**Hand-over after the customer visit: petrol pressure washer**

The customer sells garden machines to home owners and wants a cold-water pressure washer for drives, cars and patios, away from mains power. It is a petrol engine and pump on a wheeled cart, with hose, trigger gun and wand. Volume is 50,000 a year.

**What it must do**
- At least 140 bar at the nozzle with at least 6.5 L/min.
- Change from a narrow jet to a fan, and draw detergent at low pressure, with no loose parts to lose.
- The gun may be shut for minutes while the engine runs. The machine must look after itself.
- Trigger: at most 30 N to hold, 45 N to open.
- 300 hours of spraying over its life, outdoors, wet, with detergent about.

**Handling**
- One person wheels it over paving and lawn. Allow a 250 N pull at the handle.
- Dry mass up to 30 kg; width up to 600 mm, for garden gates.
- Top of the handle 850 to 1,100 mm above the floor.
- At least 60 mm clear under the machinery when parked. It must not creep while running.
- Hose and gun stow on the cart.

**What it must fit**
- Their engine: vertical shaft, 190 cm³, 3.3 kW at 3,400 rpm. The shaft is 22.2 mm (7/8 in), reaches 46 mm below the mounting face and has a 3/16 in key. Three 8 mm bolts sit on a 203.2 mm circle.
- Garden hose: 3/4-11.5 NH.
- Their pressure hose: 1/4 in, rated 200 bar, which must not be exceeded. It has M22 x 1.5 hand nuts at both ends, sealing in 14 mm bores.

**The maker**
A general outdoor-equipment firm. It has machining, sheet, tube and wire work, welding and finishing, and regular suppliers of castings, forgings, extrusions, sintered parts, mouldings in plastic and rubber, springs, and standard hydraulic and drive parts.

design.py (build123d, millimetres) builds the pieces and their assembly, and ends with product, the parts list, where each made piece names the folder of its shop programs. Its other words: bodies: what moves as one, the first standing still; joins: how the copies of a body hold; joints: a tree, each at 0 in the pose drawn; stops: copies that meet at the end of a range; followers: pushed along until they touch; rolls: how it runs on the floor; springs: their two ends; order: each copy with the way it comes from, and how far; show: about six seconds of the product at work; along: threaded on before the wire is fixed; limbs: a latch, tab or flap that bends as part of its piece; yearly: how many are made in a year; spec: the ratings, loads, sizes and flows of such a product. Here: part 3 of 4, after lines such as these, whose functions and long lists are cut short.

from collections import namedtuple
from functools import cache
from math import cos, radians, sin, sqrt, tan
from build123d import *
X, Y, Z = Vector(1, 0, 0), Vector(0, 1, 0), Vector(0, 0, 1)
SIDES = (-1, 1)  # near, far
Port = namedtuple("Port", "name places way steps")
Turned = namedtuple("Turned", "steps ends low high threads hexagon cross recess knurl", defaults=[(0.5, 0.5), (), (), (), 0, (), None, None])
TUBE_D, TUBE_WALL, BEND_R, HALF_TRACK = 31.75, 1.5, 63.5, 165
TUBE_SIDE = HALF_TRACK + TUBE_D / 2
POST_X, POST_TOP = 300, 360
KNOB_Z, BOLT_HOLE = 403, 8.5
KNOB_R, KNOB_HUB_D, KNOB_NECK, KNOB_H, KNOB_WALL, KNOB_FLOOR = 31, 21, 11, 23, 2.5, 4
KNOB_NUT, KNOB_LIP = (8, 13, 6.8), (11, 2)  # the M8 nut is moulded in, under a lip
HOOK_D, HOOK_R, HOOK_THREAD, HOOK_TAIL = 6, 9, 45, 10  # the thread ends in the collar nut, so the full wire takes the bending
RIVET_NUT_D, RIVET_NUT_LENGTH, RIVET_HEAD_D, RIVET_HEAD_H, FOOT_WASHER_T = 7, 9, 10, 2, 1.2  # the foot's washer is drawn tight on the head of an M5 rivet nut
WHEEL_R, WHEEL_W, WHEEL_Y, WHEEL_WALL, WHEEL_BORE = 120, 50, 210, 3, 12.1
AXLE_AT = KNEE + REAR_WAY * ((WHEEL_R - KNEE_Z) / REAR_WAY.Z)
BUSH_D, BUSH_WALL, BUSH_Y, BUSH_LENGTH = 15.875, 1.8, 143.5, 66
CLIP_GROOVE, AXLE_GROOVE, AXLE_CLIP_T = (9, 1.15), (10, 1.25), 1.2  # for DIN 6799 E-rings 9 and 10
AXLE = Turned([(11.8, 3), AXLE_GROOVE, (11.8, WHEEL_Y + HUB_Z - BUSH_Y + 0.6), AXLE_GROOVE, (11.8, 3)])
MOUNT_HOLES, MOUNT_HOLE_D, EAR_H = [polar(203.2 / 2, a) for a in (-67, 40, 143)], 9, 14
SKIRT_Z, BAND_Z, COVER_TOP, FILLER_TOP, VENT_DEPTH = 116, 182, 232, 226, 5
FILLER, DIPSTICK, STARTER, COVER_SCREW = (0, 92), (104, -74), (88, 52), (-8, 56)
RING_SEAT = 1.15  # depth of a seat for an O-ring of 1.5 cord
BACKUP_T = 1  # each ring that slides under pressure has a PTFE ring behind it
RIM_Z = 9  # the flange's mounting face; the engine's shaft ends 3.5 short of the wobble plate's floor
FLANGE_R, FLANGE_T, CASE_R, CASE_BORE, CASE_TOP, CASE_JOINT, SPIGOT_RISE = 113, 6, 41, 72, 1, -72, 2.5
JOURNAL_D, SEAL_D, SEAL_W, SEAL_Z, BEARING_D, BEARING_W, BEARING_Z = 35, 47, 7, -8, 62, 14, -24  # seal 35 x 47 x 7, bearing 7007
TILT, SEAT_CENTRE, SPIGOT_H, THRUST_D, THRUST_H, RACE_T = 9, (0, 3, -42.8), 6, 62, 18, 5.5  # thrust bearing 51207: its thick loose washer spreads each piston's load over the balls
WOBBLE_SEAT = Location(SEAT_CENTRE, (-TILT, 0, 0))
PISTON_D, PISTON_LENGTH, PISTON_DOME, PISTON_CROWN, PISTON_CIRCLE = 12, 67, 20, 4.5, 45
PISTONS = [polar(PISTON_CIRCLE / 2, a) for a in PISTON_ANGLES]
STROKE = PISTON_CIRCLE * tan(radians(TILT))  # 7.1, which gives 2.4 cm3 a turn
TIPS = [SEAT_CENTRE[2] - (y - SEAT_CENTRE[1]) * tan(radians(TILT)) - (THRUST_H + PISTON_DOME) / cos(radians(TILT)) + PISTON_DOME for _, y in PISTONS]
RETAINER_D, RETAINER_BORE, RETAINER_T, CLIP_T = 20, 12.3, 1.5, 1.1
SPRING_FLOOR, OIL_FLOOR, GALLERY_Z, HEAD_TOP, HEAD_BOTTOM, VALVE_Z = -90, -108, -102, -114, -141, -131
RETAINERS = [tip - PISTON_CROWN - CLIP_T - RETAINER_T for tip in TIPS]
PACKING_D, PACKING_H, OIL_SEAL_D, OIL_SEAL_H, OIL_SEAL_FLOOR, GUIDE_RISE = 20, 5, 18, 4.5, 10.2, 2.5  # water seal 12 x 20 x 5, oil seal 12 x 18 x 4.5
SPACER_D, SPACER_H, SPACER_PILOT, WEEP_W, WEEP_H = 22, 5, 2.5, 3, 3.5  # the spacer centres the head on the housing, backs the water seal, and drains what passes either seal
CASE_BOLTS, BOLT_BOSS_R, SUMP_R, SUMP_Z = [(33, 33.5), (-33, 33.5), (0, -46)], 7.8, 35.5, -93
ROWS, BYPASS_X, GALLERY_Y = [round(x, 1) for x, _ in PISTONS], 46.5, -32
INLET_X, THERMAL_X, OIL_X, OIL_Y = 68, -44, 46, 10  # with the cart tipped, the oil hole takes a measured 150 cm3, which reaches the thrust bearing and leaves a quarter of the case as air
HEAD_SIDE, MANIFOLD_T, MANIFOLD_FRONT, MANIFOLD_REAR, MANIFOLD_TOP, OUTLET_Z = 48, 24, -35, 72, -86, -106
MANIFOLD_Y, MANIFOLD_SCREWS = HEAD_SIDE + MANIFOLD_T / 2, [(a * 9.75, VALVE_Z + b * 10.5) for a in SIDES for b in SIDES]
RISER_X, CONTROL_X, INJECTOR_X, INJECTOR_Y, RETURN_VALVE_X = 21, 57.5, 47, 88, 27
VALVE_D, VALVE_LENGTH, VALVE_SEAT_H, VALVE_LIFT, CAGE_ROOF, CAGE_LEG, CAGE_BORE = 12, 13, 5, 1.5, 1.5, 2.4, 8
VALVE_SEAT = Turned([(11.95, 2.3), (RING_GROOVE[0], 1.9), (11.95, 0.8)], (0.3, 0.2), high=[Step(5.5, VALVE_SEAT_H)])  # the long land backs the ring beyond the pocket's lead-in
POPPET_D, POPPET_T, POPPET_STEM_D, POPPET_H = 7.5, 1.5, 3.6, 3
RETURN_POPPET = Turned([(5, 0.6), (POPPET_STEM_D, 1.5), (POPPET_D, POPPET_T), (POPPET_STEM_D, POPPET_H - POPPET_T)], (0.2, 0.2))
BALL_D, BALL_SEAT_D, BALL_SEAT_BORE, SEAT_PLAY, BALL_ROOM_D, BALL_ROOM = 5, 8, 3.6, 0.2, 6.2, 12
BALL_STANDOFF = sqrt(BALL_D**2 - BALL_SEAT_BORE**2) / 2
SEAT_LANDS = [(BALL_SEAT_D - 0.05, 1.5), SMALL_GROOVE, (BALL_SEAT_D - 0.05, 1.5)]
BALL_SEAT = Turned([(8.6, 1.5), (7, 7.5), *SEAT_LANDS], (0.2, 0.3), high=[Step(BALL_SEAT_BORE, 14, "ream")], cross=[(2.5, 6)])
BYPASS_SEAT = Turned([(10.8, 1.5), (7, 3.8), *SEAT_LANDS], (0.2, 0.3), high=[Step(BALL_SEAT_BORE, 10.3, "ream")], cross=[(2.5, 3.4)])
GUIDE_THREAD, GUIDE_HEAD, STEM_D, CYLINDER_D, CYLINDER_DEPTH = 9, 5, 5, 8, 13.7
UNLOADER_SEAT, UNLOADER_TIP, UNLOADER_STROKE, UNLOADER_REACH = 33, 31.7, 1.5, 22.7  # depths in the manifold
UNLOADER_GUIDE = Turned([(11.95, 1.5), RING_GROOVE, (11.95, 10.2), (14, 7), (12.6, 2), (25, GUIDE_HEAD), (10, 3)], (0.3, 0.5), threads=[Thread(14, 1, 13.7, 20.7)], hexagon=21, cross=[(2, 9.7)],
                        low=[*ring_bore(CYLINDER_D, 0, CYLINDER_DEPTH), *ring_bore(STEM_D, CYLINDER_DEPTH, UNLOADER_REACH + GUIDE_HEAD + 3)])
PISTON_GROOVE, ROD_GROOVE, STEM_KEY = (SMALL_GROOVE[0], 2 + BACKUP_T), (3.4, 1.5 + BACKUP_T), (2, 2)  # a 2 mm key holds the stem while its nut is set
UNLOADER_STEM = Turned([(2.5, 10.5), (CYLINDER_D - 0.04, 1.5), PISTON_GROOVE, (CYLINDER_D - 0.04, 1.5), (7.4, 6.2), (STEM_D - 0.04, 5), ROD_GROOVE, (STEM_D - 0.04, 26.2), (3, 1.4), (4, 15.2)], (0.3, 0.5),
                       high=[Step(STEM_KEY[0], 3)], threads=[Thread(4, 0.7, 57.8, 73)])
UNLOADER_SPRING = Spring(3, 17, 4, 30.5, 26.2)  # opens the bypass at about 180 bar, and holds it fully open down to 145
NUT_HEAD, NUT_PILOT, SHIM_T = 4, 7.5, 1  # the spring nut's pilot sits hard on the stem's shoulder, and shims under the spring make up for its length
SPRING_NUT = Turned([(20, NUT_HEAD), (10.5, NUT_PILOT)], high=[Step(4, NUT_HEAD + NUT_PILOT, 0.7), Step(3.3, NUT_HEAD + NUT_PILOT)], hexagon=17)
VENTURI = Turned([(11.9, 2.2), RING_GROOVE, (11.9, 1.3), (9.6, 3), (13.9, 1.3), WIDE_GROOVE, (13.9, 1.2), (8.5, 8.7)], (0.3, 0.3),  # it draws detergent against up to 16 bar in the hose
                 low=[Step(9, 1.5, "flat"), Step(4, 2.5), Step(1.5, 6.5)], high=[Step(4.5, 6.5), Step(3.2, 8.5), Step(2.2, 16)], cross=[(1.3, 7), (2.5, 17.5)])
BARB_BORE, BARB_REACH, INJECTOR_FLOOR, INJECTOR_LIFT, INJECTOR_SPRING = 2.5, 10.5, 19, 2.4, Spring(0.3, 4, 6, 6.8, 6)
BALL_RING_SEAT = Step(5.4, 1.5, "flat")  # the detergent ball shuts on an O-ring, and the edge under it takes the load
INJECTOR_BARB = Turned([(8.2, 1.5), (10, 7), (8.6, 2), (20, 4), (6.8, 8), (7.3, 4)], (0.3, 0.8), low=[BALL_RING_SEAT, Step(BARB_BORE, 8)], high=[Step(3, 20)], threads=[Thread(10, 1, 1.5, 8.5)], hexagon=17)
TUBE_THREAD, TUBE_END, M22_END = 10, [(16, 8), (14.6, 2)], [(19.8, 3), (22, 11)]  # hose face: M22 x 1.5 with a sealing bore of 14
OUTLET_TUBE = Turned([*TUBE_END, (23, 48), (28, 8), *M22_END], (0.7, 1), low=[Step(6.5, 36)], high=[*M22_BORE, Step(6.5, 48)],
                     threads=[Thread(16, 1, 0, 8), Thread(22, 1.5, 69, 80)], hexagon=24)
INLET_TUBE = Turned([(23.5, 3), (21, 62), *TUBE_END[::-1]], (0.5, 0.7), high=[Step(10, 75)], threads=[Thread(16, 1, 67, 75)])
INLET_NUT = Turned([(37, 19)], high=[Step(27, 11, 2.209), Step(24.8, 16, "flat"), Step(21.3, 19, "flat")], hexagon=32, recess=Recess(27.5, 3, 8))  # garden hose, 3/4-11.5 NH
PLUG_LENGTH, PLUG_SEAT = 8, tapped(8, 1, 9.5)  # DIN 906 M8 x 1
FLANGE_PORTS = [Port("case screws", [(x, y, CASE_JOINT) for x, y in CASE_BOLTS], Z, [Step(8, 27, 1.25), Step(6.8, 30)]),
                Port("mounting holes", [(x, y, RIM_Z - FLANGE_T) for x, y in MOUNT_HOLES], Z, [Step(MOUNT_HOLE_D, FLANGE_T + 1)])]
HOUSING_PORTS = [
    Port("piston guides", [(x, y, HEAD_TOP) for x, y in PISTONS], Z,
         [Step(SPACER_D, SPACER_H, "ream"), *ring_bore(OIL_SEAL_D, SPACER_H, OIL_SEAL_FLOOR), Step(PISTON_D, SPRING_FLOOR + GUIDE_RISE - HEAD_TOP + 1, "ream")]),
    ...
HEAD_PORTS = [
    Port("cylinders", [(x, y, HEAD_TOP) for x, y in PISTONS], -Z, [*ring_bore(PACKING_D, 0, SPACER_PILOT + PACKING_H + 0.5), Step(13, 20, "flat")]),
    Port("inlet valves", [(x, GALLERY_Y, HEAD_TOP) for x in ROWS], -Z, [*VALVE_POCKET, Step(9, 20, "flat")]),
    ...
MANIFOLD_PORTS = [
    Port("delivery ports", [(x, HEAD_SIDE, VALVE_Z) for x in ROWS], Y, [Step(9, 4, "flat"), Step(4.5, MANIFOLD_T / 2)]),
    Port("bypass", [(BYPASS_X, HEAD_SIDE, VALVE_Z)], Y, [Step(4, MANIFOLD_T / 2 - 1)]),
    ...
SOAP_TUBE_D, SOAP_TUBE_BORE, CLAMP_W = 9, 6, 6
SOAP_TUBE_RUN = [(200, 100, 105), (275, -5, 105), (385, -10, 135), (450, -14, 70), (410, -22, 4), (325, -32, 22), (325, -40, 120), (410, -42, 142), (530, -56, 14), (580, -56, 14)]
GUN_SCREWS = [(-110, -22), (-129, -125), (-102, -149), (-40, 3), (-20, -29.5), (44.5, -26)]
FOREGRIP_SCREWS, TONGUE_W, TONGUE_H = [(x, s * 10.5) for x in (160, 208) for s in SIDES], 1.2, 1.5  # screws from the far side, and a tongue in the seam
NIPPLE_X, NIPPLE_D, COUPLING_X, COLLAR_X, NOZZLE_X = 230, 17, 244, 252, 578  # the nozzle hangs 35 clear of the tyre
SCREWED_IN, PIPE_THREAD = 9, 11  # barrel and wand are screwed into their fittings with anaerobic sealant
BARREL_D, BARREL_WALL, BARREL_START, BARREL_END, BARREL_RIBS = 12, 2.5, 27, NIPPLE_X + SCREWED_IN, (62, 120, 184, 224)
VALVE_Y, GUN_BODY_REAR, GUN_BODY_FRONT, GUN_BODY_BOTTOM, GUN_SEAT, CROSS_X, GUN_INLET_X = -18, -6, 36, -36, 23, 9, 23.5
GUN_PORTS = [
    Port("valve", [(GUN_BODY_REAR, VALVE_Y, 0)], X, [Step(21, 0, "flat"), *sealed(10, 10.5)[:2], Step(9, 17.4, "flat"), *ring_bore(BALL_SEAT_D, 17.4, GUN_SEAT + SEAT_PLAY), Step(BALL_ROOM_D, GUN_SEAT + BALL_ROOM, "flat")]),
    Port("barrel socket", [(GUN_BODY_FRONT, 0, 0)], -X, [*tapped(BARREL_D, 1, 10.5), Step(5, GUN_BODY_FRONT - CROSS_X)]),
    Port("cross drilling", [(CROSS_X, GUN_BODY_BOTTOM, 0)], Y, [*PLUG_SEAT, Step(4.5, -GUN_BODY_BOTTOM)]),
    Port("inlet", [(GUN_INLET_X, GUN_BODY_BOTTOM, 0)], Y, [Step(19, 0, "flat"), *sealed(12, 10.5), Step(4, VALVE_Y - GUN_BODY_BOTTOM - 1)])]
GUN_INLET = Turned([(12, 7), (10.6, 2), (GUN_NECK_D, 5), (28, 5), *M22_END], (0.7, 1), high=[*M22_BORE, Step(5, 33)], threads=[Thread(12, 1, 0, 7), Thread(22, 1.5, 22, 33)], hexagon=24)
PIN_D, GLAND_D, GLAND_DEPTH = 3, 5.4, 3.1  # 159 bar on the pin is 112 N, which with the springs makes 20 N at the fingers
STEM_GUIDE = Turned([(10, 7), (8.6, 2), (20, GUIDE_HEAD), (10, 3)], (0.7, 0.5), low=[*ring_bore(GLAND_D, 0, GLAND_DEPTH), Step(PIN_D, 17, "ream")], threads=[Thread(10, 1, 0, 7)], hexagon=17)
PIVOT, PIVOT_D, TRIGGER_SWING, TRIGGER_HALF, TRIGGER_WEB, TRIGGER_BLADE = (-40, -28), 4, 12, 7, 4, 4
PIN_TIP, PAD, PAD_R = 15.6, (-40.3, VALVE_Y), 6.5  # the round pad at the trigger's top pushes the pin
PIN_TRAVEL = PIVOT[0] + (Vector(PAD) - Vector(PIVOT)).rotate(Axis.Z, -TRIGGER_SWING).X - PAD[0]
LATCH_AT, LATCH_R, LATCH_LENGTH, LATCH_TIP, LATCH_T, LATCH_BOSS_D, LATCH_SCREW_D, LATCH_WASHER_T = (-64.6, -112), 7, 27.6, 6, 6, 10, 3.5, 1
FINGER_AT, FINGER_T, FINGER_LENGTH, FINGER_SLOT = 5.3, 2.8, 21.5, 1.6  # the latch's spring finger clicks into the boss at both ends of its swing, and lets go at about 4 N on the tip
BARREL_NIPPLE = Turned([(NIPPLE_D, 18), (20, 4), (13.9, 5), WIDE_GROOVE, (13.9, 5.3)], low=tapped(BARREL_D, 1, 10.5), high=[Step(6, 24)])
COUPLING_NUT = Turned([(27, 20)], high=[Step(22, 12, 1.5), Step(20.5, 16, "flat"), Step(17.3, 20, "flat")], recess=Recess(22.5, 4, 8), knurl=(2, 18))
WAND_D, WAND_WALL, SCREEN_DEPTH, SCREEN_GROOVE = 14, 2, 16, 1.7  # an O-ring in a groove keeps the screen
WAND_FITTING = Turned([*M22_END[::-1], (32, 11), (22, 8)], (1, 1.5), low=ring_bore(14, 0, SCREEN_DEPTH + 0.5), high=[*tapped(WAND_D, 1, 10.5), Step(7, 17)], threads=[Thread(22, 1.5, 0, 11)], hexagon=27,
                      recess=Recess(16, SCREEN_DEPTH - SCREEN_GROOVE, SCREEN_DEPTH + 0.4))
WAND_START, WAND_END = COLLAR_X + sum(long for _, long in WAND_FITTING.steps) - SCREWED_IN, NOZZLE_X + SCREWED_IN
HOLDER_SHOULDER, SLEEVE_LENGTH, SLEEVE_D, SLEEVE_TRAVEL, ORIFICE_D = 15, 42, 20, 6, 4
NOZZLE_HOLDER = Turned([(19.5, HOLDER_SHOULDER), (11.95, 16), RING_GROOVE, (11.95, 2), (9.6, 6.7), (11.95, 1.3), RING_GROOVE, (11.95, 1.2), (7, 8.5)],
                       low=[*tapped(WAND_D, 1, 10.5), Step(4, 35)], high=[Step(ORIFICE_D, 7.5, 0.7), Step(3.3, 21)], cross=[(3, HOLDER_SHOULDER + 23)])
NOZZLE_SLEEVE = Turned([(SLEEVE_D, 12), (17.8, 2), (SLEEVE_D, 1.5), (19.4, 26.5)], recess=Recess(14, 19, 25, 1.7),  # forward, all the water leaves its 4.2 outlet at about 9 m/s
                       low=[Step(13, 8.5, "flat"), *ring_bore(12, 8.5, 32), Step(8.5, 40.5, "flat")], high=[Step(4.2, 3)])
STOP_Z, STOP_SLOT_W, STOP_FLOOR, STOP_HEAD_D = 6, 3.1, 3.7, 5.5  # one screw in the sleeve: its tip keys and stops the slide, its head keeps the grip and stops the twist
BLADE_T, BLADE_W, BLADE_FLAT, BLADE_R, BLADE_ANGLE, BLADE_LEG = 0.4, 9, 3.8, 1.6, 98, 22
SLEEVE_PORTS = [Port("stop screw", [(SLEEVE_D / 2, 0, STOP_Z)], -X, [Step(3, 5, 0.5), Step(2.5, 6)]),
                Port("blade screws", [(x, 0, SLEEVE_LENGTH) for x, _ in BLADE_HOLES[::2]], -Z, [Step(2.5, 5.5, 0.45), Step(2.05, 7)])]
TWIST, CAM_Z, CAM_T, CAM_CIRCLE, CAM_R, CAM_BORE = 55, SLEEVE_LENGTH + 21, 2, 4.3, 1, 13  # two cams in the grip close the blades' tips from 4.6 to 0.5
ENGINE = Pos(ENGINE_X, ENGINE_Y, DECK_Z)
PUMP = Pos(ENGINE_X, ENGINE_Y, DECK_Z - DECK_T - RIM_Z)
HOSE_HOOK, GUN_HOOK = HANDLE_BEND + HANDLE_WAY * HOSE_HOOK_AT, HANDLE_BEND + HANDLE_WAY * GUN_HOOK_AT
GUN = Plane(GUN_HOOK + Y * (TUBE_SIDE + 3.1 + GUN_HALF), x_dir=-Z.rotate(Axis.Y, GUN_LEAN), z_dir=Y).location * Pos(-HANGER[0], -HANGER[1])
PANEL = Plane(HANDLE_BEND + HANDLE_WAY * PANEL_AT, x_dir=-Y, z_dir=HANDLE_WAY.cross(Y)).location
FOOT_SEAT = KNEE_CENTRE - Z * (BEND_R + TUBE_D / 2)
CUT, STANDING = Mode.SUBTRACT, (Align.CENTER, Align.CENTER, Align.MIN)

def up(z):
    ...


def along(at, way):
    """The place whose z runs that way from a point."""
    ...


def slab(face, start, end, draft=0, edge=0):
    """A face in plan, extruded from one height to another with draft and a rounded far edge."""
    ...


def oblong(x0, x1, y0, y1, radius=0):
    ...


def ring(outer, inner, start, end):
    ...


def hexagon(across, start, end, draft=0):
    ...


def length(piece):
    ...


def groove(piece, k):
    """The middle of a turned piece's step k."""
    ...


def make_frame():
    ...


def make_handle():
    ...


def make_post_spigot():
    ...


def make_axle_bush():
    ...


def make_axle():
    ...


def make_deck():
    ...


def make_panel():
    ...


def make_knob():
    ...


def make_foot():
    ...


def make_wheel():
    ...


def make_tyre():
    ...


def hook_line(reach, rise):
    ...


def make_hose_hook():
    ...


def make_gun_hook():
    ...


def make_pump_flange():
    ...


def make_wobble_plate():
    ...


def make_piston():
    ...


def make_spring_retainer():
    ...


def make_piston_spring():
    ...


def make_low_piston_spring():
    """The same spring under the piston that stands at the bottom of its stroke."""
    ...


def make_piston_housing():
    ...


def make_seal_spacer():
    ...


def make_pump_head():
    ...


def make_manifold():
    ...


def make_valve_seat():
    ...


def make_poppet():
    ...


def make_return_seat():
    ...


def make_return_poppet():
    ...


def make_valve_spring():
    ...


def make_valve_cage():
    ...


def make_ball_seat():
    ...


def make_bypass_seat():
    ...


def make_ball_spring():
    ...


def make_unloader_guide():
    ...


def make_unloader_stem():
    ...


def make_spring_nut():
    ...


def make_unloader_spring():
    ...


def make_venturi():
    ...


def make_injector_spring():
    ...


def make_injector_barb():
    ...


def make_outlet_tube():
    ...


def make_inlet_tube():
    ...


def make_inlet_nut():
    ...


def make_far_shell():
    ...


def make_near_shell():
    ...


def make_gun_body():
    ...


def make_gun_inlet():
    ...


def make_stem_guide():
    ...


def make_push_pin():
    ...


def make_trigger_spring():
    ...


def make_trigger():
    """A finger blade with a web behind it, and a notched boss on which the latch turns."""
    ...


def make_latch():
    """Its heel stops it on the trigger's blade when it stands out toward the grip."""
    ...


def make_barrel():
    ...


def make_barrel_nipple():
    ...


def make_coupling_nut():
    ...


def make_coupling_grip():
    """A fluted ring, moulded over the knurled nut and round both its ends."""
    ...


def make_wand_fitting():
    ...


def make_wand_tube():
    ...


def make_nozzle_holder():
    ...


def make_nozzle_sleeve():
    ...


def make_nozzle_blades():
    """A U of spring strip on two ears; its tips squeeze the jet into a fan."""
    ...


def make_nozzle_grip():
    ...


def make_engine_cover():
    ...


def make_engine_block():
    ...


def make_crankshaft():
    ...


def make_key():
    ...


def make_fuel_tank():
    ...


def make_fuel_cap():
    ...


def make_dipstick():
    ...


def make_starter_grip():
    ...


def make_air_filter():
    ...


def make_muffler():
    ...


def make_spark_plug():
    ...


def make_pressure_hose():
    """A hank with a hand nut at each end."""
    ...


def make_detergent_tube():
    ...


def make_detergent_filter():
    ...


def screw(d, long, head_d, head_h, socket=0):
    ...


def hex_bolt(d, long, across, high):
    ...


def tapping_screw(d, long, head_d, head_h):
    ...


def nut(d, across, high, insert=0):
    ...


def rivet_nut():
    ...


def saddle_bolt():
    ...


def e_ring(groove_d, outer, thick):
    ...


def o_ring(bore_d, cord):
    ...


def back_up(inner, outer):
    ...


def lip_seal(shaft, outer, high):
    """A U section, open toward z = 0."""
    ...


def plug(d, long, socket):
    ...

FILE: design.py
def screen(outer, start, end):
    with BuildPart() as part:
        add(ring(outer, 0, start, end))
        with Locations((0, 0, end)), GridLocations(2.4, 2.4, 3, 3):
            Hole(0.9)
    return part.part


def thermal_valve():
    with BuildPart() as part:
        add([ring(12, 0, -9, 0), hexagon(17, 0, 7), ring(14, 0, 7, 26)])
        add(ring(6, 0, 14, 26), mode=CUT)
    return part.part

def tube_clamp():
    r = SOAP_TUBE_D / 2
    with BuildPart() as part:  # a band and its ear
        add([ring(SOAP_TUBE_D + 1.2, SOAP_TUBE_D, 0, CLAMP_W), slab(oblong(r + 0.2, r + 2.5, -1.5, 1.5), 0, CLAMP_W)])
    return part.part


def orifice():
    with BuildPart() as part:
        add(ring(ORIFICE_D, 1, -6, 0))
        add([hexagon(2, -2, 0), ring(2, 0, -6, -4)], mode=CUT)
    return part.part


# ---- Places of the valves and fittings; z runs outward from a port, and with the flow through a check valve
VALVES = [*[PUMP * along((x, GALLERY_Y, HEAD_TOP), -Z) for x in ROWS], *[PUMP * along((x, HEAD_SIDE - VALVE_LENGTH, VALVE_Z), Y) for x in ROWS],
          PUMP * along((RETURN_VALVE_X, MANIFOLD_Y, OUTLET_Z), X)]
UNLOADER, OUTLET = (PUMP * along((MANIFOLD_REAR, MANIFOLD_Y, z), X) for z in (VALVE_Z, OUTLET_Z))
INJECTOR, INLET = PUMP * along((INJECTOR_X, INJECTOR_Y, OUTLET_Z), Y), PUMP * along((INLET_X, GALLERY_Y, GALLERY_Z), X)
GUN_VALVE, GUN_PORT, BARREL = GUN * along((GUN_BODY_REAR, VALVE_Y, 0), -X), GUN * along((GUN_INLET_X, GUN_BODY_BOTTOM, 0), -Y), GUN * along((0, 0, 0), X)
LATCH = GUN * Pos(*LATCH_AT, -TRIGGER_WEB / 2 - LATCH_T)
BALL_SEATS = [UNLOADER * Pos(0, 0, -UNLOADER_SEAT), GUN_VALVE * Pos(0, 0, -GUN_SEAT)]
STEMS = [UNLOADER * Pos(0, 0, -UNLOADER_TIP), GUN_VALVE * Pos(0, 0, GUN_BODY_REAR - PIN_TIP)]
SEAT_BACKS = [at * up(length(seat)) * Rot(180, 0, 0) for at, seat in zip(BALL_SEATS, (BYPASS_SEAT, BALL_SEAT))]
VENTURI_AT, RETURN_POPPET_AT = VALVES[-1] * up(VALVE_LENGTH), VALVES[-1] * up(VALVE_SEAT_H + POPPET_H - length(RETURN_POPPET))
GLAND, BARB, NOZZLE = GUN_VALVE * up(GLAND_DEPTH - GUIDE_THREAD), INJECTOR * up(-BARB_REACH), BARREL * up(NOZZLE_X)
SLEEVE, PIN_SPRING_AT = NOZZLE * up(HOLDER_SHOULDER), GUN_VALVE * up(length(STEM_GUIDE) - GUIDE_THREAD)
INLET_END, SPRING_END = length(INLET_TUBE) - TUBE_THREAD, GUIDE_HEAD + SHIM_T + UNLOADER_SPRING.fitted
WHEELS = [Plane(AXLE_AT + Y * s * WHEEL_Y, x_dir=-X * s, z_dir=Y * s).location for s in SIDES]
POSTS = [Plane((POST_X, s * HALF_TRACK, KNOB_Z), x_dir=Z, z_dir=Y * s).location for s in SIDES]
HOOKS = [along(at + Y * s * HALF_TRACK, Y * s) for s, at in zip(SIDES, (HOSE_HOOK, GUN_HOOK))]
FEET = [Pos(FOOT_SEAT.X, s * HALF_TRACK) for s in SIDES]

CYLINDERS = [PUMP * Pos(x, y) for x, y in PISTONS]
FLIP = Rot(180, 0, 0)

if __name__ == "__main__":
    wheel, tyre, axle, knob, foot, spigot, bush = make_wheel(), make_tyre(), make_axle(), make_knob(), make_foot(), make_post_spigot(), make_axle_bush()
    piston, retainer, piston_spring, spacer = make_piston(), make_spring_retainer(), make_piston_spring(), make_seal_spacer()
    valve_seat, poppet, valve_spring, cage = make_valve_seat(), make_poppet(), make_valve_spring(), make_valve_cage()
    ball_spring, ball, seat_ring, foot_seat = make_ball_spring(), Solid.make_sphere(BALL_D / 2), o_ring(5.5, 1.5), FOOT_SEAT.Z - RIVET_HEAD_H - FOOT_WASHER_T
    clip, small_ring, wide_ring, port_ring, taper_plug = e_ring(9, 18.5, CLIP_T), o_ring(9.5, 1.5), o_ring(11.5, 1.5), o_ring(12, 1.5), plug(8, PLUG_LENGTH, 4)
    seated, axle_start = up(-RING_SEAT / 2), BUSH_Y - WHEEL_Y - 0.3 - groove(AXLE, 1) - AXLE_GROOVE[1] / 2
    assembly = Compound(children=[
        Location() * make_frame(),  # Frame-1
        Location() * make_deck(),  # Deck-1
        *[Pos(POST_X, s * HALF_TRACK, POST_TOP) * spigot for s in SIDES],  # Post spigot
        *[at * up(BUSH_Y - WHEEL_Y) * bush for at in WHEELS],  # Axle bush
        *[at * up(axle_start) * axle for at in WHEELS],  # Axle
        *[at * wheel for at in WHEELS],  # Wheel
        *[at * tyre for at in WHEELS],  # Tyre
        *[at * up(axle_start + groove(AXLE, k) - AXLE_CLIP_T / 2) * e_ring(10, 20, AXLE_CLIP_T) for k in (1, 3) for at in WHEELS],  # Axle clip
        *[at * foot for at in FEET],  # Foot
        *[at * up(FOOT_SEAT.Z) * rivet_nut() for at in FEET],  # Rivet nut
        *[at * up(foot_seat) * ring(15, 5.3, 0, FOOT_WASHER_T) for at in FEET],  # Foot washer
        *[at * up(foot_seat) * FLIP * screw(5, 12, 9.5, 2.75, 3) for at in FEET],  # Foot screw
        Location() * make_handle(),  # Handle-1
        PANEL * make_panel(),  # Panel-1
        *[at * up(TUBE_D / 2) * saddle_bolt() for at in POSTS],  # Handle bolt
        *[at * FLIP * up(TUBE_D / 2 + KNOB_FLOOR) * Rot(0, 0, -90) * nut(*KNOB_NUT) for at in POSTS],  # Knob nut
        *[at * FLIP * up(TUBE_D / 2) * Rot(0, 0, -90) * knob for at in POSTS],  # Knob
        Pos(HOSE_HOOK - Y * TUBE_SIDE) * Rot(0, 0, 180) * make_hose_hook(),  # Hose hook-1
        Pos(GUN_HOOK + Y * TUBE_SIDE) * make_gun_hook(),  # Gun hook-1
        *[at * up(TUBE_D / 2) * nut(6, 10, 3) for at in HOOKS],  # Hook collar
        *[at * FLIP * up(TUBE_D / 2) * nut(6, 10, 5.2, 1.8) for at in HOOKS],  # Hook nut
        Location() * make_pressure_hose(),  # Pressure hose-1
        ENGINE * make_engine_block(),  # Engine block-1
        ENGINE * make_crankshaft(),  # Crankshaft-1
        ENGINE * make_engine_cover(),  # Engine cover-1
        ENGINE * make_fuel_tank(),  # Fuel tank-1
        ENGINE * Pos(*FILLER, FILLER_TOP) * make_fuel_cap(),  # Fuel cap-1
        ENGINE * Pos(*DIPSTICK, BAND_Z + 8) * make_dipstick(),  # Dipstick-1
        ENGINE * Pos(*STARTER, COVER_TOP) * make_starter_grip(),  # Starter grip-1
        ENGINE * make_air_filter(),  # Air filter-1
        ENGINE * make_muffler(),  # Muffler-1
        ENGINE * Plane((-199, 0, 58), x_dir=Y, z_dir=-X).location * make_spark_plug(),  # Spark plug-1
        PUMP * make_key(),  # Key-1
        *[PUMP * Pos(x, y, RIM_Z - FLANGE_T) * FLIP * hex_bolt(8, 35, 13, 5.3) for x, y in MOUNT_HOLES],  # Engine bolt
        *[ENGINE * Pos(x, y, EAR_H) * nut(8, 13, 6.8, 2.4) for x, y in MOUNT_HOLES],  # Engine nut
        PUMP * make_pump_flange(),  # Pump flange-1
        PUMP * up(SEAL_Z) * lip_seal(JOURNAL_D, SEAL_D, SEAL_W),  # Shaft seal-1
        PUMP * up(BEARING_Z) * ring(BEARING_D, 48.6, 0, BEARING_W),  # Bearing outer-1
        PUMP * up(BEARING_Z) * ring(48.5, JOURNAL_D, 0, BEARING_W),  # Bearing inner-1
        PUMP * make_wobble_plate(),  # Wobble plate-1
        PUMP * WOBBLE_SEAT * ring(THRUST_D, JOURNAL_D, RACE_T - THRUST_H, 0),  # Thrust bearing-1
        PUMP * WOBBLE_SEAT * ring(THRUST_D, JOURNAL_D + 2, -THRUST_H, RACE_T - THRUST_H),  # Thrust race-1
        PUMP * up(CASE_JOINT + 0.75) * o_ring(CASE_BORE, 2),  # Case ring-1
        PUMP * make_piston_housing(),  # Piston housing-1
        *[at * up(tip) * piston for at, tip in zip(CYLINDERS, TIPS)],  # Piston
        *[at * up(z + RETAINER_T) * clip for at, z in zip(CYLINDERS, RETAINERS)],  # Piston clip
        *[at * up(z) * retainer for at, z in zip(CYLINDERS, RETAINERS)],  # Spring retainer
        CYLINDERS[0] * up(SPRING_FLOOR) * make_low_piston_spring(),  # Low piston spring-1
        *[at * up(SPRING_FLOOR) * piston_spring for at in CYLINDERS[1:]],  # Piston spring
        *[at * up(HEAD_TOP + OIL_SEAL_FLOOR) * FLIP * lip_seal(PISTON_D, OIL_SEAL_D, OIL_SEAL_H) for at in CYLINDERS],  # Oil seal
        *[at * up(HEAD_TOP + SPACER_H) * FLIP * spacer for at in CYLINDERS],  # Seal spacer
        *[at * up(HEAD_TOP - SPACER_PILOT - PACKING_H) * lip_seal(PISTON_D, PACKING_D, PACKING_H) for at in CYLINDERS],  # Water seal
        PUMP * make_pump_head(),  # Pump head-1
        *[PUMP * Pos(x, y, HEAD_BOTTOM) * FLIP * screw(8, 90, 13, 8, 6) for x, y in CASE_BOLTS],  # Case screw
        *[at * valve_seat for at in VALVES[:6]],  # Valve seat
        VALVES[6] * make_return_seat(),  # Return seat-1
        *[at * up(groove(VALVE_SEAT, 1)) * small_ring for at in VALVES],  # Seat ring
        *[at * up(VALVE_SEAT_H) * poppet for at in VALVES[:6]],  # Poppet
        RETURN_POPPET_AT * make_return_poppet(),  # Return poppet-1
        RETURN_POPPET_AT * up(groove(RETURN_POPPET, 1)) * o_ring(3.5, 1.5),  # Poppet ring-1
        *[at * up(VALVE_SEAT_H + POPPET_T) * valve_spring for at in VALVES],  # Valve spring
        *[at * up(VALVE_SEAT_H) * cage for at in VALVES],  # Valve cage
        *[PUMP * along((x, GALLERY_Y, HEAD_TOP), Z) * seated * port_ring for x in (*ROWS, BYPASS_X)],  # Feed ring
        *[PUMP * along((x, HEAD_SIDE, VALVE_Z), Y) * seated * port_ring for x in (*ROWS, BYPASS_X)],  # Manifold ring
        PUMP * make_manifold(),  # Manifold-1
        *[PUMP * along((x, HEAD_SIDE + MANIFOLD_T, z), Y) * screw(6, 35, 10, 6, 5) for x, z in MANIFOLD_SCREWS],  # Manifold screw
        *[PUMP * along(port.places[0], -port.way) * taper_plug for port in MANIFOLD_PORTS[5:8]],  # Plug
        GUN * along(GUN_PORTS[2].places[0], -Y) * taper_plug,  # Plug-4
        SEAT_BACKS[0] * make_bypass_seat(),  # Bypass seat-1
        SEAT_BACKS[1] * make_ball_seat(),  # Ball seat-1
        *[at * up(groove(Turned(SEAT_LANDS), 1)) * seat_ring for at in BALL_SEATS],  # Ball seat ring
        *[at * up(-BALL_STANDOFF) * ball for at in BALL_SEATS],  # Ball
        BARB * up(BALL_RING_SEAT.depth - sqrt(BALL_D**2 - BARB_BORE**2) / 2) * ball,  # Ball-3
        *[at * up(-BALL_ROOM) * ball_spring for at in BALL_SEATS],  # Ball spring
        UNLOADER * up(-UNLOADER_REACH) * make_unloader_guide(),  # Unloader guide-1
        UNLOADER * up(groove(UNLOADER_GUIDE, 1) - UNLOADER_REACH) * small_ring,  # Cylinder ring-1
        UNLOADER * seated * o_ring(14, 1.5),  # Unloader port ring-1
        GUN_VALVE * up(-GUIDE_THREAD) * make_stem_guide(),  # Stem guide-1
        *[at * seated * o_ring(10, 1.5) for at in (GUN_VALVE, INJECTOR)],  # Guide ring
        STEMS[0] * make_unloader_stem(),  # Unloader stem-1
        STEMS[0] * up(groove(UNLOADER_STEM, 2) + BACKUP_T / 2) * seat_ring,  # Unloader ring-1
        STEMS[0] * up(groove(UNLOADER_STEM, 2) - PISTON_GROOVE[1] / 2) * back_up(PISTON_GROOVE[0], CYLINDER_D),  # Unloader back-up-1
        STEMS[0] * up(groove(UNLOADER_STEM, 6) - BACKUP_T / 2) * o_ring(3.3, 1),  # Stem ring-1
        STEMS[0] * up(groove(UNLOADER_STEM, 6) + ROD_GROOVE[1] / 2 - BACKUP_T) * back_up(ROD_GROOVE[0], STEM_D),  # Stem back-up-1
        UNLOADER * up(GUIDE_HEAD) * ring(16, 10.1, 0, SHIM_T),  # Unloader shim-1
        UNLOADER * up(GUIDE_HEAD + SHIM_T) * make_unloader_spring(),  # Unloader spring-1
        UNLOADER * up(SPRING_END + NUT_HEAD) * FLIP * make_spring_nut(),  # Spring nut-1
        UNLOADER * up(SPRING_END + NUT_HEAD) * nut(4, 7, 3.2),  # Unloader nut-1
        VENTURI_AT * make_venturi(),  # Venturi-1
        VENTURI_AT * up(groove(VENTURI, 1)) * small_ring,  # Venturi ring-1
        VENTURI_AT * up(groove(VENTURI, 5)) * wide_ring,  # Diffuser ring-1
        INJECTOR * up(-INJECTOR_FLOOR) * make_injector_spring(),  # Injector spring-1
        BARB * make_injector_barb(),  # Injector barb-1
        BARB * up(BALL_RING_SEAT.depth - 0.5) * o_ring(3.5, 1),  # Ball ring-1
        Location() * make_detergent_tube(),  # Detergent tube-1
        along(SOAP_TUBE_RUN[-1], X) * up(-12) * make_detergent_filter(),  # Detergent filter-1
        *[at * tube_clamp() for at in (INJECTOR * up(5), along(SOAP_TUBE_RUN[-1], X) * up(-8))],  # Tube clamp
        OUTLET * up(-TUBE_THREAD) * make_outlet_tube(),  # Outlet tube-1
        INLET * up(INLET_END) * FLIP * make_inlet_tube(),  # Inlet tube-1
        *[at * seated * o_ring(16, 1.5) for at in (OUTLET, INLET)],  # Tube ring
        INLET * up(INLET_END - 6) * make_inlet_nut(),  # Inlet nut-1
        INLET * up(INLET_END) * screen(27.4, 0, 2),  # Inlet screen-1
        PUMP * along((THERMAL_X, GALLERY_Y, GALLERY_Z), -X) * thermal_valve(),  # Thermal valve-1
        PUMP * along((OIL_X, OIL_Y, GALLERY_Z), X) * screw(12, 9, 17, 5, 8),  # Oil cap-1
        GUN * make_far_shell(),  # Far shell-1
        GUN * make_near_shell(),  # Near shell-1
        *[GUN * Pos(x, y, -3) * FLIP * tapping_screw(3.5, 13, 6.6, 2.9) for x, y in GUN_SCREWS],  # Gun screw

        *[GUN * Pos(x, y, 3) * tapping_screw(2.9, 9.5, 5.5, 2.4) for x, y in FOREGRIP_SCREWS],  # Fore-grip screw
        GUN * make_gun_body(),  # Gun body-1
        GUN_PORT * up(-GUIDE_THREAD) * make_gun_inlet(),  # Gun inlet-1

        GUN_PORT * seated * port_ring,  # Gun inlet ring-1
        STEMS[1] * make_push_pin(),  # Push pin-1
        GLAND * up(-BACKUP_T - 0.8) * o_ring(PIN_D, 1.5),  # Pin ring-1
        GLAND * up(-BACKUP_T) * back_up(PIN_D, GLAND_D),  # Pin back-up-1
        PIN_SPRING_AT * make_trigger_spring(),  # Trigger spring-1
        GUN * make_trigger(),  # Trigger-1
        GUN * Pos(*PIVOT, -12) * ring(PIVOT_D, 0, 0, 24),  # Pivot pin-1
        LATCH * make_latch(),  # Latch-1
        LATCH * FLIP * up(0.2) * ring(12, 4.3, 0, LATCH_WASHER_T),  # Latch washer-1
        LATCH * FLIP * up(0.2 + LATCH_WASHER_T) * tapping_screw(LATCH_SCREW_D, 9.5, 6.6, 2.9),  # Latch screw-1
        BARREL * make_barrel(),  # Barrel-1
        BARREL * up(NIPPLE_X) * make_barrel_nipple(),  # Barrel nipple-1
        BARREL * up(NIPPLE_X + groove(BARREL_NIPPLE, 3)) * wide_ring,  # Nipple ring-1
        BARREL * up(COUPLING_X) * make_coupling_nut(),  # Coupling nut-1
        BARREL * up(COUPLING_X) * make_coupling_grip(),  # Coupling grip-1
        BARREL * up(COLLAR_X) * make_wand_fitting(),  # Wand fitting-1
        BARREL * up(COLLAR_X + SCREEN_DEPTH) * screen(13.9, 0, 0.5),  # Wand screen-1
        BARREL * up(COLLAR_X + SCREEN_DEPTH - SCREEN_GROOVE / 2) * o_ring(12, 2),  # Screen ring-1
        BARREL * make_wand_tube(),  # Wand tube-1
        NOZZLE * make_nozzle_holder(),  # Nozzle holder-1
        *[NOZZLE * up(groove(NOZZLE_HOLDER, k)) * small_ring for k in (2, 6)],  # Nozzle ring
        NOZZLE * up(length(NOZZLE_HOLDER)) * orifice(),  # Orifice-1
        SLEEVE * make_nozzle_sleeve(),  # Nozzle sleeve-1
        SLEEVE * up(groove(NOZZLE_SLEEVE, 1)) * o_ring(17.5, 1.5),  # Grip ring-1
        SLEEVE * along(SLEEVE_PORTS[0].places[0], X) * screw(3, 6, STOP_HEAD_D, 3, 2.5),  # Stop screw-1
        SLEEVE * up(SLEEVE_LENGTH) * make_nozzle_blades(),  # Nozzle blades-1
        *[SLEEVE * Pos(at) * up(BLADE_T) * screw(2.5, 5, 4.5, 2.5, 2) for at in SLEEVE_PORTS[1].places],  # Blade screw
        SLEEVE * Rot(0, 0, TWIST / 2) * make_nozzle_grip(),  # Nozzle grip-1
    ])


# ---- The product
def made(material, finish=None, threads=(), **more):
    return {"material": material, "finish": finish or material, **({"threads": list(threads)} if threads else {}), **more}


def bought(name, material, finish=None, **more):
    return {"bought": name, **made(material, finish, **more)}


def thread(male, d, pitch, start, end):
    return {"male": male, "d": d, "pitch": pitch, "from": list(start), "to": list(end)}


def shank(d, pitch, long):
    return [thread(True, d, pitch, (0, 0, 0), (0, 0, -long))]


def port_threads(ports):
    return [thread(False, s.d, s.how, at, Vector(at) + p.way * s.depth) for p in ports for at in p.places for s in p.steps if not isinstance(s.how, str)]


def turned_threads(piece):
    ends = [Port("low", [(0, 0, 0)], Z, piece.low), Port("high", [(0, 0, length(piece))], -Z, piece.high)]
    return [thread(True, t.d, t.pitch, Z * t.start, Z * t.end) for t in piece.threads] + port_threads(ends)


def pipe_threads(d, start, end):
    return [thread(True, d, 1, Z * z, Z * (z + PIPE_THREAD)) for z in (start, end - PIPE_THREAD)]


def copies(name, numbers):
    return [f"{name}-{k}" for k in numbers]


def put(names, way=None, travel=60, **more):
    return {"put": names.split(", ") if isinstance(names, str) else names, **({"from": list(way), "travel": travel} if way else {}), **more}


def group(name, *steps):
    return {"group": name, "steps": list(steps)}


def axis(at):
    return Plane(at).z_dir


def joint(name, kind, at, on="cart", **more):
    return {"name": name, "type": kind, "on": on, "moves": name, "at": list(at.position), "axis": list(axis(at)), **more}


def limb(name, copy, root, box, swing):
    return {"name": name, "of": copy, "box": box, "at": list(root.position), "axis": list(axis(root)), "range": [0, swing]}


def spring(copy, sizes, at, start, end):
    return {"copy": copy, "from": [start, list(at.position)], "to": [end, list((at * up(sizes.fitted)).position)]}


def stops(name, travel, moving, first, last):
    return [{"joint": name, "at": at, "between": [moving, other]} for at, other in zip(travel, (first, last))]


def pumping(turns, **settings):
    """The shaft runs on to so many turns, while the pistons hold the race back."""
    return {"move": {"shaft": 360 * turns, "race": -360 * turns, **settings}, "seconds": 1, "steady": True}


def point(at, z):
    return list((at * up(z)).position)


PAINT, BLACK, BRASS, STAINLESS, NYLON, NBR = "#a9adb2 paint", "#3c3f44 plastic", "brass C360", "stainless steel 303", "PA6-GF30", "rubber NBR"
PETROL_ENGINE, THRUST_BEARING, MAIN_BEARING = "vertical-shaft petrol engine 190 cm3, 3.3 kW at 3400 rpm", "thrust ball bearing 51207", "angular contact ball bearing 7007"
ENGINE_PARTS = {"Engine block": ("aluminium A380", None, 8200), "Crankshaft": ("steel C45", None, 330), "Engine cover": (NYLON, "#b3261e plastic", 900), "Fuel tank": ("HDPE", BLACK, 450),
                "Fuel cap": ("HDPE", BLACK, 30), "Dipstick": (NYLON, "yellow plastic", 25), "Starter grip": (NYLON, BLACK, 30), "Air filter": (NYLON, BLACK, 450),
                "Muffler": ("steel DC01", "zinc steel", 800), "Spark plug": ("silicone", "black rubber", 50)}
MADE = {
    "Frame": made("mild steel S235", PAINT), "Deck": made("steel DC01", PAINT), "Post spigot": made("mild steel S235", PAINT), "Axle bush": made("mild steel S235", PAINT),
    "Axle": made("cold-heading steel C10C", "zinc steel"), "Wheel": made("PP", "light grey plastic"), "Tyre": made("rubber EPDM", "black rubber"), "Foot": made("rubber EPDM", "black rubber"),
    "Handle": made("mild steel S235", PAINT), "Panel": made("PP", "#b3261e plastic", flexible=True), "Knob": made(NYLON, BLACK),
    **{name: made("mild steel S235", "zinc steel", [thread(True, HOOK_D, 1, start := hook_line(0, 0)[0], start + Y * HOOK_THREAD)]) for name in ("Hose hook", "Gun hook")},
    "Pump flange": made("aluminium A380", threads=port_threads(FLANGE_PORTS)), "Wobble plate": made("steel C45", "blackened steel"), "Piston": made("stainless steel 420"), "Spring retainer": made("steel DC01"),
    "Piston housing": made("aluminium A380", threads=port_threads(HOUSING_PORTS)), "Seal spacer": made(BRASS), "Valve seat": made(STAINLESS), "Poppet": made("stainless steel 304"),
    "Valve cage": made("acetal (POM)", "white plastic"), **{name: made(STAINLESS) for name in ("Return seat", "Ball seat", "Bypass seat")}, "Push pin": made("stainless steel 304"),
    "Unloader stem": made(STAINLESS, threads=turned_threads(UNLOADER_STEM)), "Inlet nut": made(BRASS, threads=turned_threads(INLET_NUT)),
    **{name: made("spring steel") for name in ("Piston spring", "Low piston spring")}, "Unloader spring": made("spring steel", "zinc steel"),
    **{name: made("stainless steel 304") for name in ("Valve spring", "Ball spring", "Injector spring", "Trigger spring")}, "Nozzle blades": made("stainless spring steel 301", flexible=True),
    "Barrel": made("stainless steel 304", threads=pipe_threads(BARREL_D, BARREL_START, BARREL_END)), "Wand tube": made("stainless steel 304", threads=pipe_threads(WAND_D, WAND_START, WAND_END)),
    **{name: made("brass CW617N", threads=port_threads(ports)) for name, ports in (("Pump head", HEAD_PORTS), ("Manifold", MANIFOLD_PORTS), ("Gun body", GUN_PORTS))},
    **{name: made("aluminium 6061-T6", threads=turned_threads(piece)) for name, piece in (("Inlet tube", INLET_TUBE), ("Outlet tube", OUTLET_TUBE))},
    **{name: made(BRASS, threads=turned_threads(piece)) for name, piece in {
        "Stem guide": STEM_GUIDE, "Venturi": VENTURI, "Injector barb": INJECTOR_BARB, "Gun inlet": GUN_INLET, "Barrel nipple": BARREL_NIPPLE, "Coupling nut": COUPLING_NUT,
        "Wand fitting": WAND_FITTING, "Nozzle holder": NOZZLE_HOLDER, "Unloader guide": UNLOADER_GUIDE, "Spring nut": SPRING_NUT, "Return poppet": RETURN_POPPET}.items()},
    "Nozzle sleeve": made(BRASS, threads=port_threads(SLEEVE_PORTS)),
    **{name: made(NYLON, BLACK) for name in ("Far shell", "Near shell", "Trigger")}, "Latch": made("acetal (POM)", "red plastic"), "Coupling grip": made("PP", BLACK), "Nozzle grip": made("PP", BLACK)}
STANDARD = {
    "Axle clip": "DIN6799 10", "Piston clip": "DIN6799 9", "Foot screw": "ISO7380 M5x12", "Gun screw": "TAPPING 3.5x13", "Fore-grip screw": "TAPPING 2.9x9.5", "Knob nut": "ISO4032 M8",
    "Hook collar": "ISO4035 M6", "Hook nut": "ISO7040 M6", "Engine bolt": "ISO4017 M8x35", "Engine nut": "ISO7040 M8", "Case screw": "ISO4762 M8x90", "Manifold screw": "ISO4762 M6x35",
    "Unloader nut": "ISO4032 M4", "Latch screw": "TAPPING 3.5x9.5"}
O_RINGS = {  # by hardness, Shore A: the hard ones hold the full pressure
    70: {"Case ring": "72x2", "Screen ring": "12x2", "Grip ring": "17.5x1.5"},
    90: {"Seat ring": "9.5x1.5", "Venturi ring": "9.5x1.5", "Nozzle ring": "9.5x1.5", "Cylinder ring": "9.5x1.5", "Feed ring": "12x1.5", "Manifold ring": "12x1.5", "Gun inlet ring": "12x1.5",
         "Guide ring": "10x1.5", "Tube ring": "16x1.5", "Unloader port ring": "14x1.5", "Unloader ring": "5.5x1.5", "Ball seat ring": "5.5x1.5", "Stem ring": "3.3x1", "Pin ring": "3x1.5",
         "Diffuser ring": "11.5x1.5", "Nipple ring": "11.5x1.5", "Poppet ring": "3.5x1.5", "Ball ring": "3.5x1"}}
BACK_UPS = {"Unloader back-up": "5.6 x 8", "Stem back-up": "3.4 x 5", "Pin back-up": "3 x 5.4"}
BOUGHT = {
    **{name: {"bought": size, "finish": "zinc steel"} for name, size in STANDARD.items()},
    **{name: bought(f"ORING {size}", NBR, "black rubber", hardness=f"{shore} Shore A") for shore, rings in O_RINGS.items() for name, size in rings.items()},
    **{name: bought(f"split back-up washer {size} x 1", "PTFE", "white plastic", flexible=True) for name, size in BACK_UPS.items()},
    **{name: bought(PETROL_ENGINE, material, finish, grams=grams) for name, (material, finish, grams) in ENGINE_PARTS.items()},
    **{name: bought(unit, "bearing steel 100Cr6") for name, unit in (("Bearing outer", MAIN_BEARING), ("Bearing inner", MAIN_BEARING), ("Thrust bearing", THRUST_BEARING), ("Thrust race", THRUST_BEARING))},
    "Stop screw": bought("ISO4762 M3x6", "stainless steel 304"), "Blade screw": bought("ISO4762 M2.5x5", "stainless steel 304"), "Pivot pin": bought("ISO2338 4x24", STAINLESS),
    "Shaft seal": bought("shaft seal 35 x 47 x 7", NBR, "black rubber"), "Oil seal": bought("rod oil seal 12 x 18 x 4.5", NBR, "black rubber"),
    "Water seal": bought("fabric-reinforced U-seal 12 x 20 x 5, 250 bar", NBR, "black rubber"), "Ball": bought("BALL 5", "stainless steel 420"),
    "Key": bought("square key 3/16 in x 26", "steel C45"), "Handle bolt": bought("saddle-head bolt M8 x 45", "bolt steel 23MnB4", "zinc steel", threads=[thread(True, 8, 1.25, Z * -20, Z * -45)]),
    "Foot washer": bought("washer ISO 7093 M5", "mild steel S235", "zinc steel"), "Latch washer": bought("washer ISO 7093 M4", "mild steel S235", "zinc steel"),
    "Rivet nut": bought("blind rivet nut M5", "cold-heading steel C10C", "zinc steel", threads=[thread(False, 5, 0.8, Z * 3, Z * RIVET_NUT_LENGTH)]),
    "Plug": bought("self-sealing taper plug DIN 906 M8 x 1", BRASS, threads=shank(8, 1, PLUG_LENGTH)),
    "Oil cap": bought("oil plug M12 x 1.5 with sealing lip and 8 mm socket", NYLON, BLACK, threads=shank(12, 1.5, 9)),
    "Thermal valve": bought("thermal relief valve 60 C, M12 x 1.5, with thread sealant", BRASS, threads=shank(12, 1.5, 9)),
    "Orifice": bought("solid-jet nozzle insert M4, bore 1.0, with thread sealant", STAINLESS, threads=shank(ORIFICE_D, 0.7, 6)),
    "Inlet screen": bought("garden hose washer with screen", NBR, "black rubber"), "Wand screen": bought("filter disc 13.9 x 0.5", "stainless steel 304"),
    "Pressure hose": bought("pressure hose 1/4 in, 200 bar, M22 x 1.5 hand nuts", "rubber", "#55595e plastic", grams=700),
    "Detergent tube": bought("soft PVC tube 9 x 6", "TPE", "clear", tube=SOAP_TUBE_D, flexible=True),
    "Tube clamp": bought("one-ear hose clamp for 9 mm tube", "stainless steel 304"), "Unloader shim": bought("shim rings 10 x 16, 1.0 in all", "stainless steel 304"),
    "Detergent filter": bought("suction filter for 6 mm tube", "PP", BLACK)}

TWO, THREE, FOUR, SIX, SEVEN = (range(1, count + 1) for count in (2, 3, 4, 6, 7))
POPPETS, SEATS = [*copies("Poppet", SIX), "Return poppet-1"], [*copies("Valve seat", SIX), "Return seat-1"]
BLADES = {"left blade": -1, "right blade": 1}
AHEAD, ACROSS = axis(BARREL), axis(GUN)
BALLS = {"bypass ball": 1, "gun ball": 2, "detergent ball": 3}
BALL_GAPS = [(stem.position - seat.position).length + BALL_STANDOFF - BALL_D / 2 for stem, seat in zip(STEMS, BALL_SEATS)]  # how far each stem moves before it lifts its ball
PISTON_RANGES = [[TIPS[0] - tip, TIPS[0] - tip + STROKE] for tip in TIPS]
product = {
    "name": "Petrol pressure washer", "yearly": 50000,
    "pieces": {**{name: {"folder": name.lower().replace(" ", "_"), **piece} for name, piece in MADE.items()}, **BOUGHT},

    "bodies": {
        "cart": ["Frame-1"], "shaft": ["Crankshaft-1", "Key-1", "Wobble plate-1", "Bearing inner-1", "Thrust bearing-1"], "race": ["Thrust race-1"],
        **{f"wheel {k}": [f"Wheel-{k}", f"Tyre-{k}"] for k in TWO}, **{f"piston {k}": [f"Piston-{k}", f"Piston clip-{k}", f"Spring retainer-{k}"] for k in THREE},
        **{f"valve {k}": [f"Poppet-{k}"] for k in SIX}, "valve 7": ["Return poppet-1", "Poppet ring-1"], **{name: [f"Ball-{k}"] for name, k in BALLS.items()},
        "unloader": ["Unloader stem-1", "Unloader ring-1", "Unloader back-up-1", "Stem ring-1", "Stem back-up-1", "Spring nut-1", "Unloader nut-1"], "swivel": ["Inlet nut-1"],
        "trigger": ["Trigger-1", "Latch washer-1", "Latch screw-1"], "latch": ["Latch-1"], "push pin": ["Push pin-1"],
        "nozzle": ["Nozzle sleeve-1", "Grip ring-1", "Stop screw-1", "Nozzle blades-1", *copies("Blade screw", TWO)], "twist": ["Nozzle grip-1"]},

    "joins": [  # the pump's screws and the threaded fittings of pump, gun and wand are also set with thread lock
        *[[part, "Frame-1", "weld"] for part in ("Deck-1", *copies("Post spigot", TWO), *copies("Axle bush", TWO))],  # MIG; the beads and the filling of the plug welds are left out
        *[join for k in TWO for join in ([f"Tyre-{k}", f"Wheel-{k}", "snap"], [f"Rivet nut-{k}", "Frame-1", "crimp"], [f"Tube clamp-{k}", "Detergent tube-1", "crimp"], [f"Knob-{k}", f"Knob nut-{k}", "overmould"])],
        ["Coupling grip-1", "Coupling nut-1", "overmould"], ["Pressure hose-1", "Hose hook-1", "rests"],
        ["Far shell-1", "Gun hook-1", "rests"],  # both shells hang on the hook's arm, and the far one leans on its upright
        *[[f"{a}-1", f"{b}-1", "press"] for a, b in (
            ("Bearing outer", "Pump flange"), ("Shaft seal", "Pump flange"), ("Bearing inner", "Wobble plate"), ("Thrust bearing", "Wobble plate"),
            ("Detergent tube", "Injector barb"), ("Detergent filter", "Detergent tube"))],
        *[[f"Oil seal-{k}", "Piston housing-1", "press"] for k in THREE]],
    "joints": [
        joint("shaft", "hinge", PUMP), joint("race", "hinge", PUMP * WOBBLE_SEAT, on="shaft"), *[joint(f"wheel {k}", "hinge", Pos(at.position) * along((0, 0, 0), Y)) for k, at in zip(TWO, WHEELS)],
        *[joint(f"piston {k}", "slide", at * up(GALLERY_Z), range=span) for k, at, span in zip(THREE, CYLINDERS, PISTON_RANGES)],
        *[joint(f"valve {k}", "slide", at, range=[0, VALVE_LIFT], holds_by="load") for k, at in zip(SEVEN, VALVES)],
        joint("unloader", "slide", UNLOADER * FLIP, range=[0, UNLOADER_STROKE], holds_by="load"), joint("bypass ball", "slide", BALL_SEATS[0] * FLIP, range=[0, UNLOADER_STROKE - BALL_GAPS[0]]),
        joint("detergent ball", "slide", INJECTOR * FLIP, range=[0, INJECTOR_LIFT], holds_by="load"), joint("swivel", "hinge", INLET * up(INLET_END)),
        joint("trigger", "hinge", GUN * Pos(*PIVOT) * FLIP, range=[0, TRIGGER_SWING], holds_by="hand"), joint("latch", "hinge", LATCH, on="trigger", range=[0, 90], holds_by=["Latch-1", "Trigger-1"]),
        joint("push pin", "slide", GUN_VALVE * FLIP, range=[0, PIN_TRAVEL]), joint("gun ball", "slide", BALL_SEATS[1] * FLIP, range=[0, PIN_TRAVEL - BALL_GAPS[1]]),
        joint("nozzle", "slide", NOZZLE, range=[0, SLEEVE_TRAVEL], holds_by=["Nozzle sleeve-1", "Nozzle ring-1"]),  # forward for detergent
        joint("twist", "hinge", SLEEVE * FLIP, on="nozzle", range=[0, TWIST], holds_by=["Nozzle grip-1", "Grip ring-1"])],  # from a narrow jet to a fan
    "limbs": [
        limb("click", "Latch-1", LATCH * along((-FINGER_AT - FINGER_T / 2, FINGER_LENGTH - 0.2, LATCH_T / 2), -Z), [[-10, -2.8, -1], [-3.8, FINGER_LENGTH - 0.2, LATCH_T + 1]], 3),
        *[limb(name, "Nozzle blades-1", SLEEVE * along((0, 5.6 * s, SLEEVE_LENGTH + 2.3), X * s), [[-5, 4 * s - 3, 2.3], [5, 4 * s + 3, 25]], 6) for name, s in BLADES.items()]],
    "stops": [
        *[stop for k, *pair in zip(SEVEN, POPPETS, SEATS) for stop in stops(f"valve {k}", (0, VALVE_LIFT), *pair, f"Valve cage-{k}")],
        *stops("unloader", (0, UNLOADER_STROKE), "Unloader stem-1", "Unloader guide-1", "Bypass seat-1"), *stops("trigger", (0, TRIGGER_SWING), "Trigger-1", "Far shell-1", "Far shell-1"),
        *stops("latch", (0, 90), "Latch-1", "Trigger-1", "Trigger-1"), *stops("nozzle", (0, SLEEVE_TRAVEL), "Stop screw-1", "Nozzle holder-1", "Nozzle holder-1"),
        *stops("twist", (0, TWIST), "Nozzle grip-1", "Stop screw-1", "Stop screw-1"), *stops("detergent ball", (0,), "Ball-3", "Injector barb-1", None)],
    "followers": [
        *[{"joint": f"piston {k}", "between": [f"Piston-{k}", "Thrust race-1"], "toward": 1} for k in THREE],
        {"joint": "bypass ball", "between": ["Ball-1", "Unloader stem-1", "Bypass seat-1"], "toward": -1}, {"joint": "push pin", "between": ["Push pin-1", "Trigger-1"], "toward": -1},
        {"joint": "gun ball", "between": ["Ball-2", "Push pin-1", "Ball seat-1"], "toward": -1}, {"joint": "click", "between": ["click", "Trigger-1"], "toward": -1},
        *[{"joint": name, "between": [name, "Nozzle grip-1"], "toward": -1} for name in BLADES]],
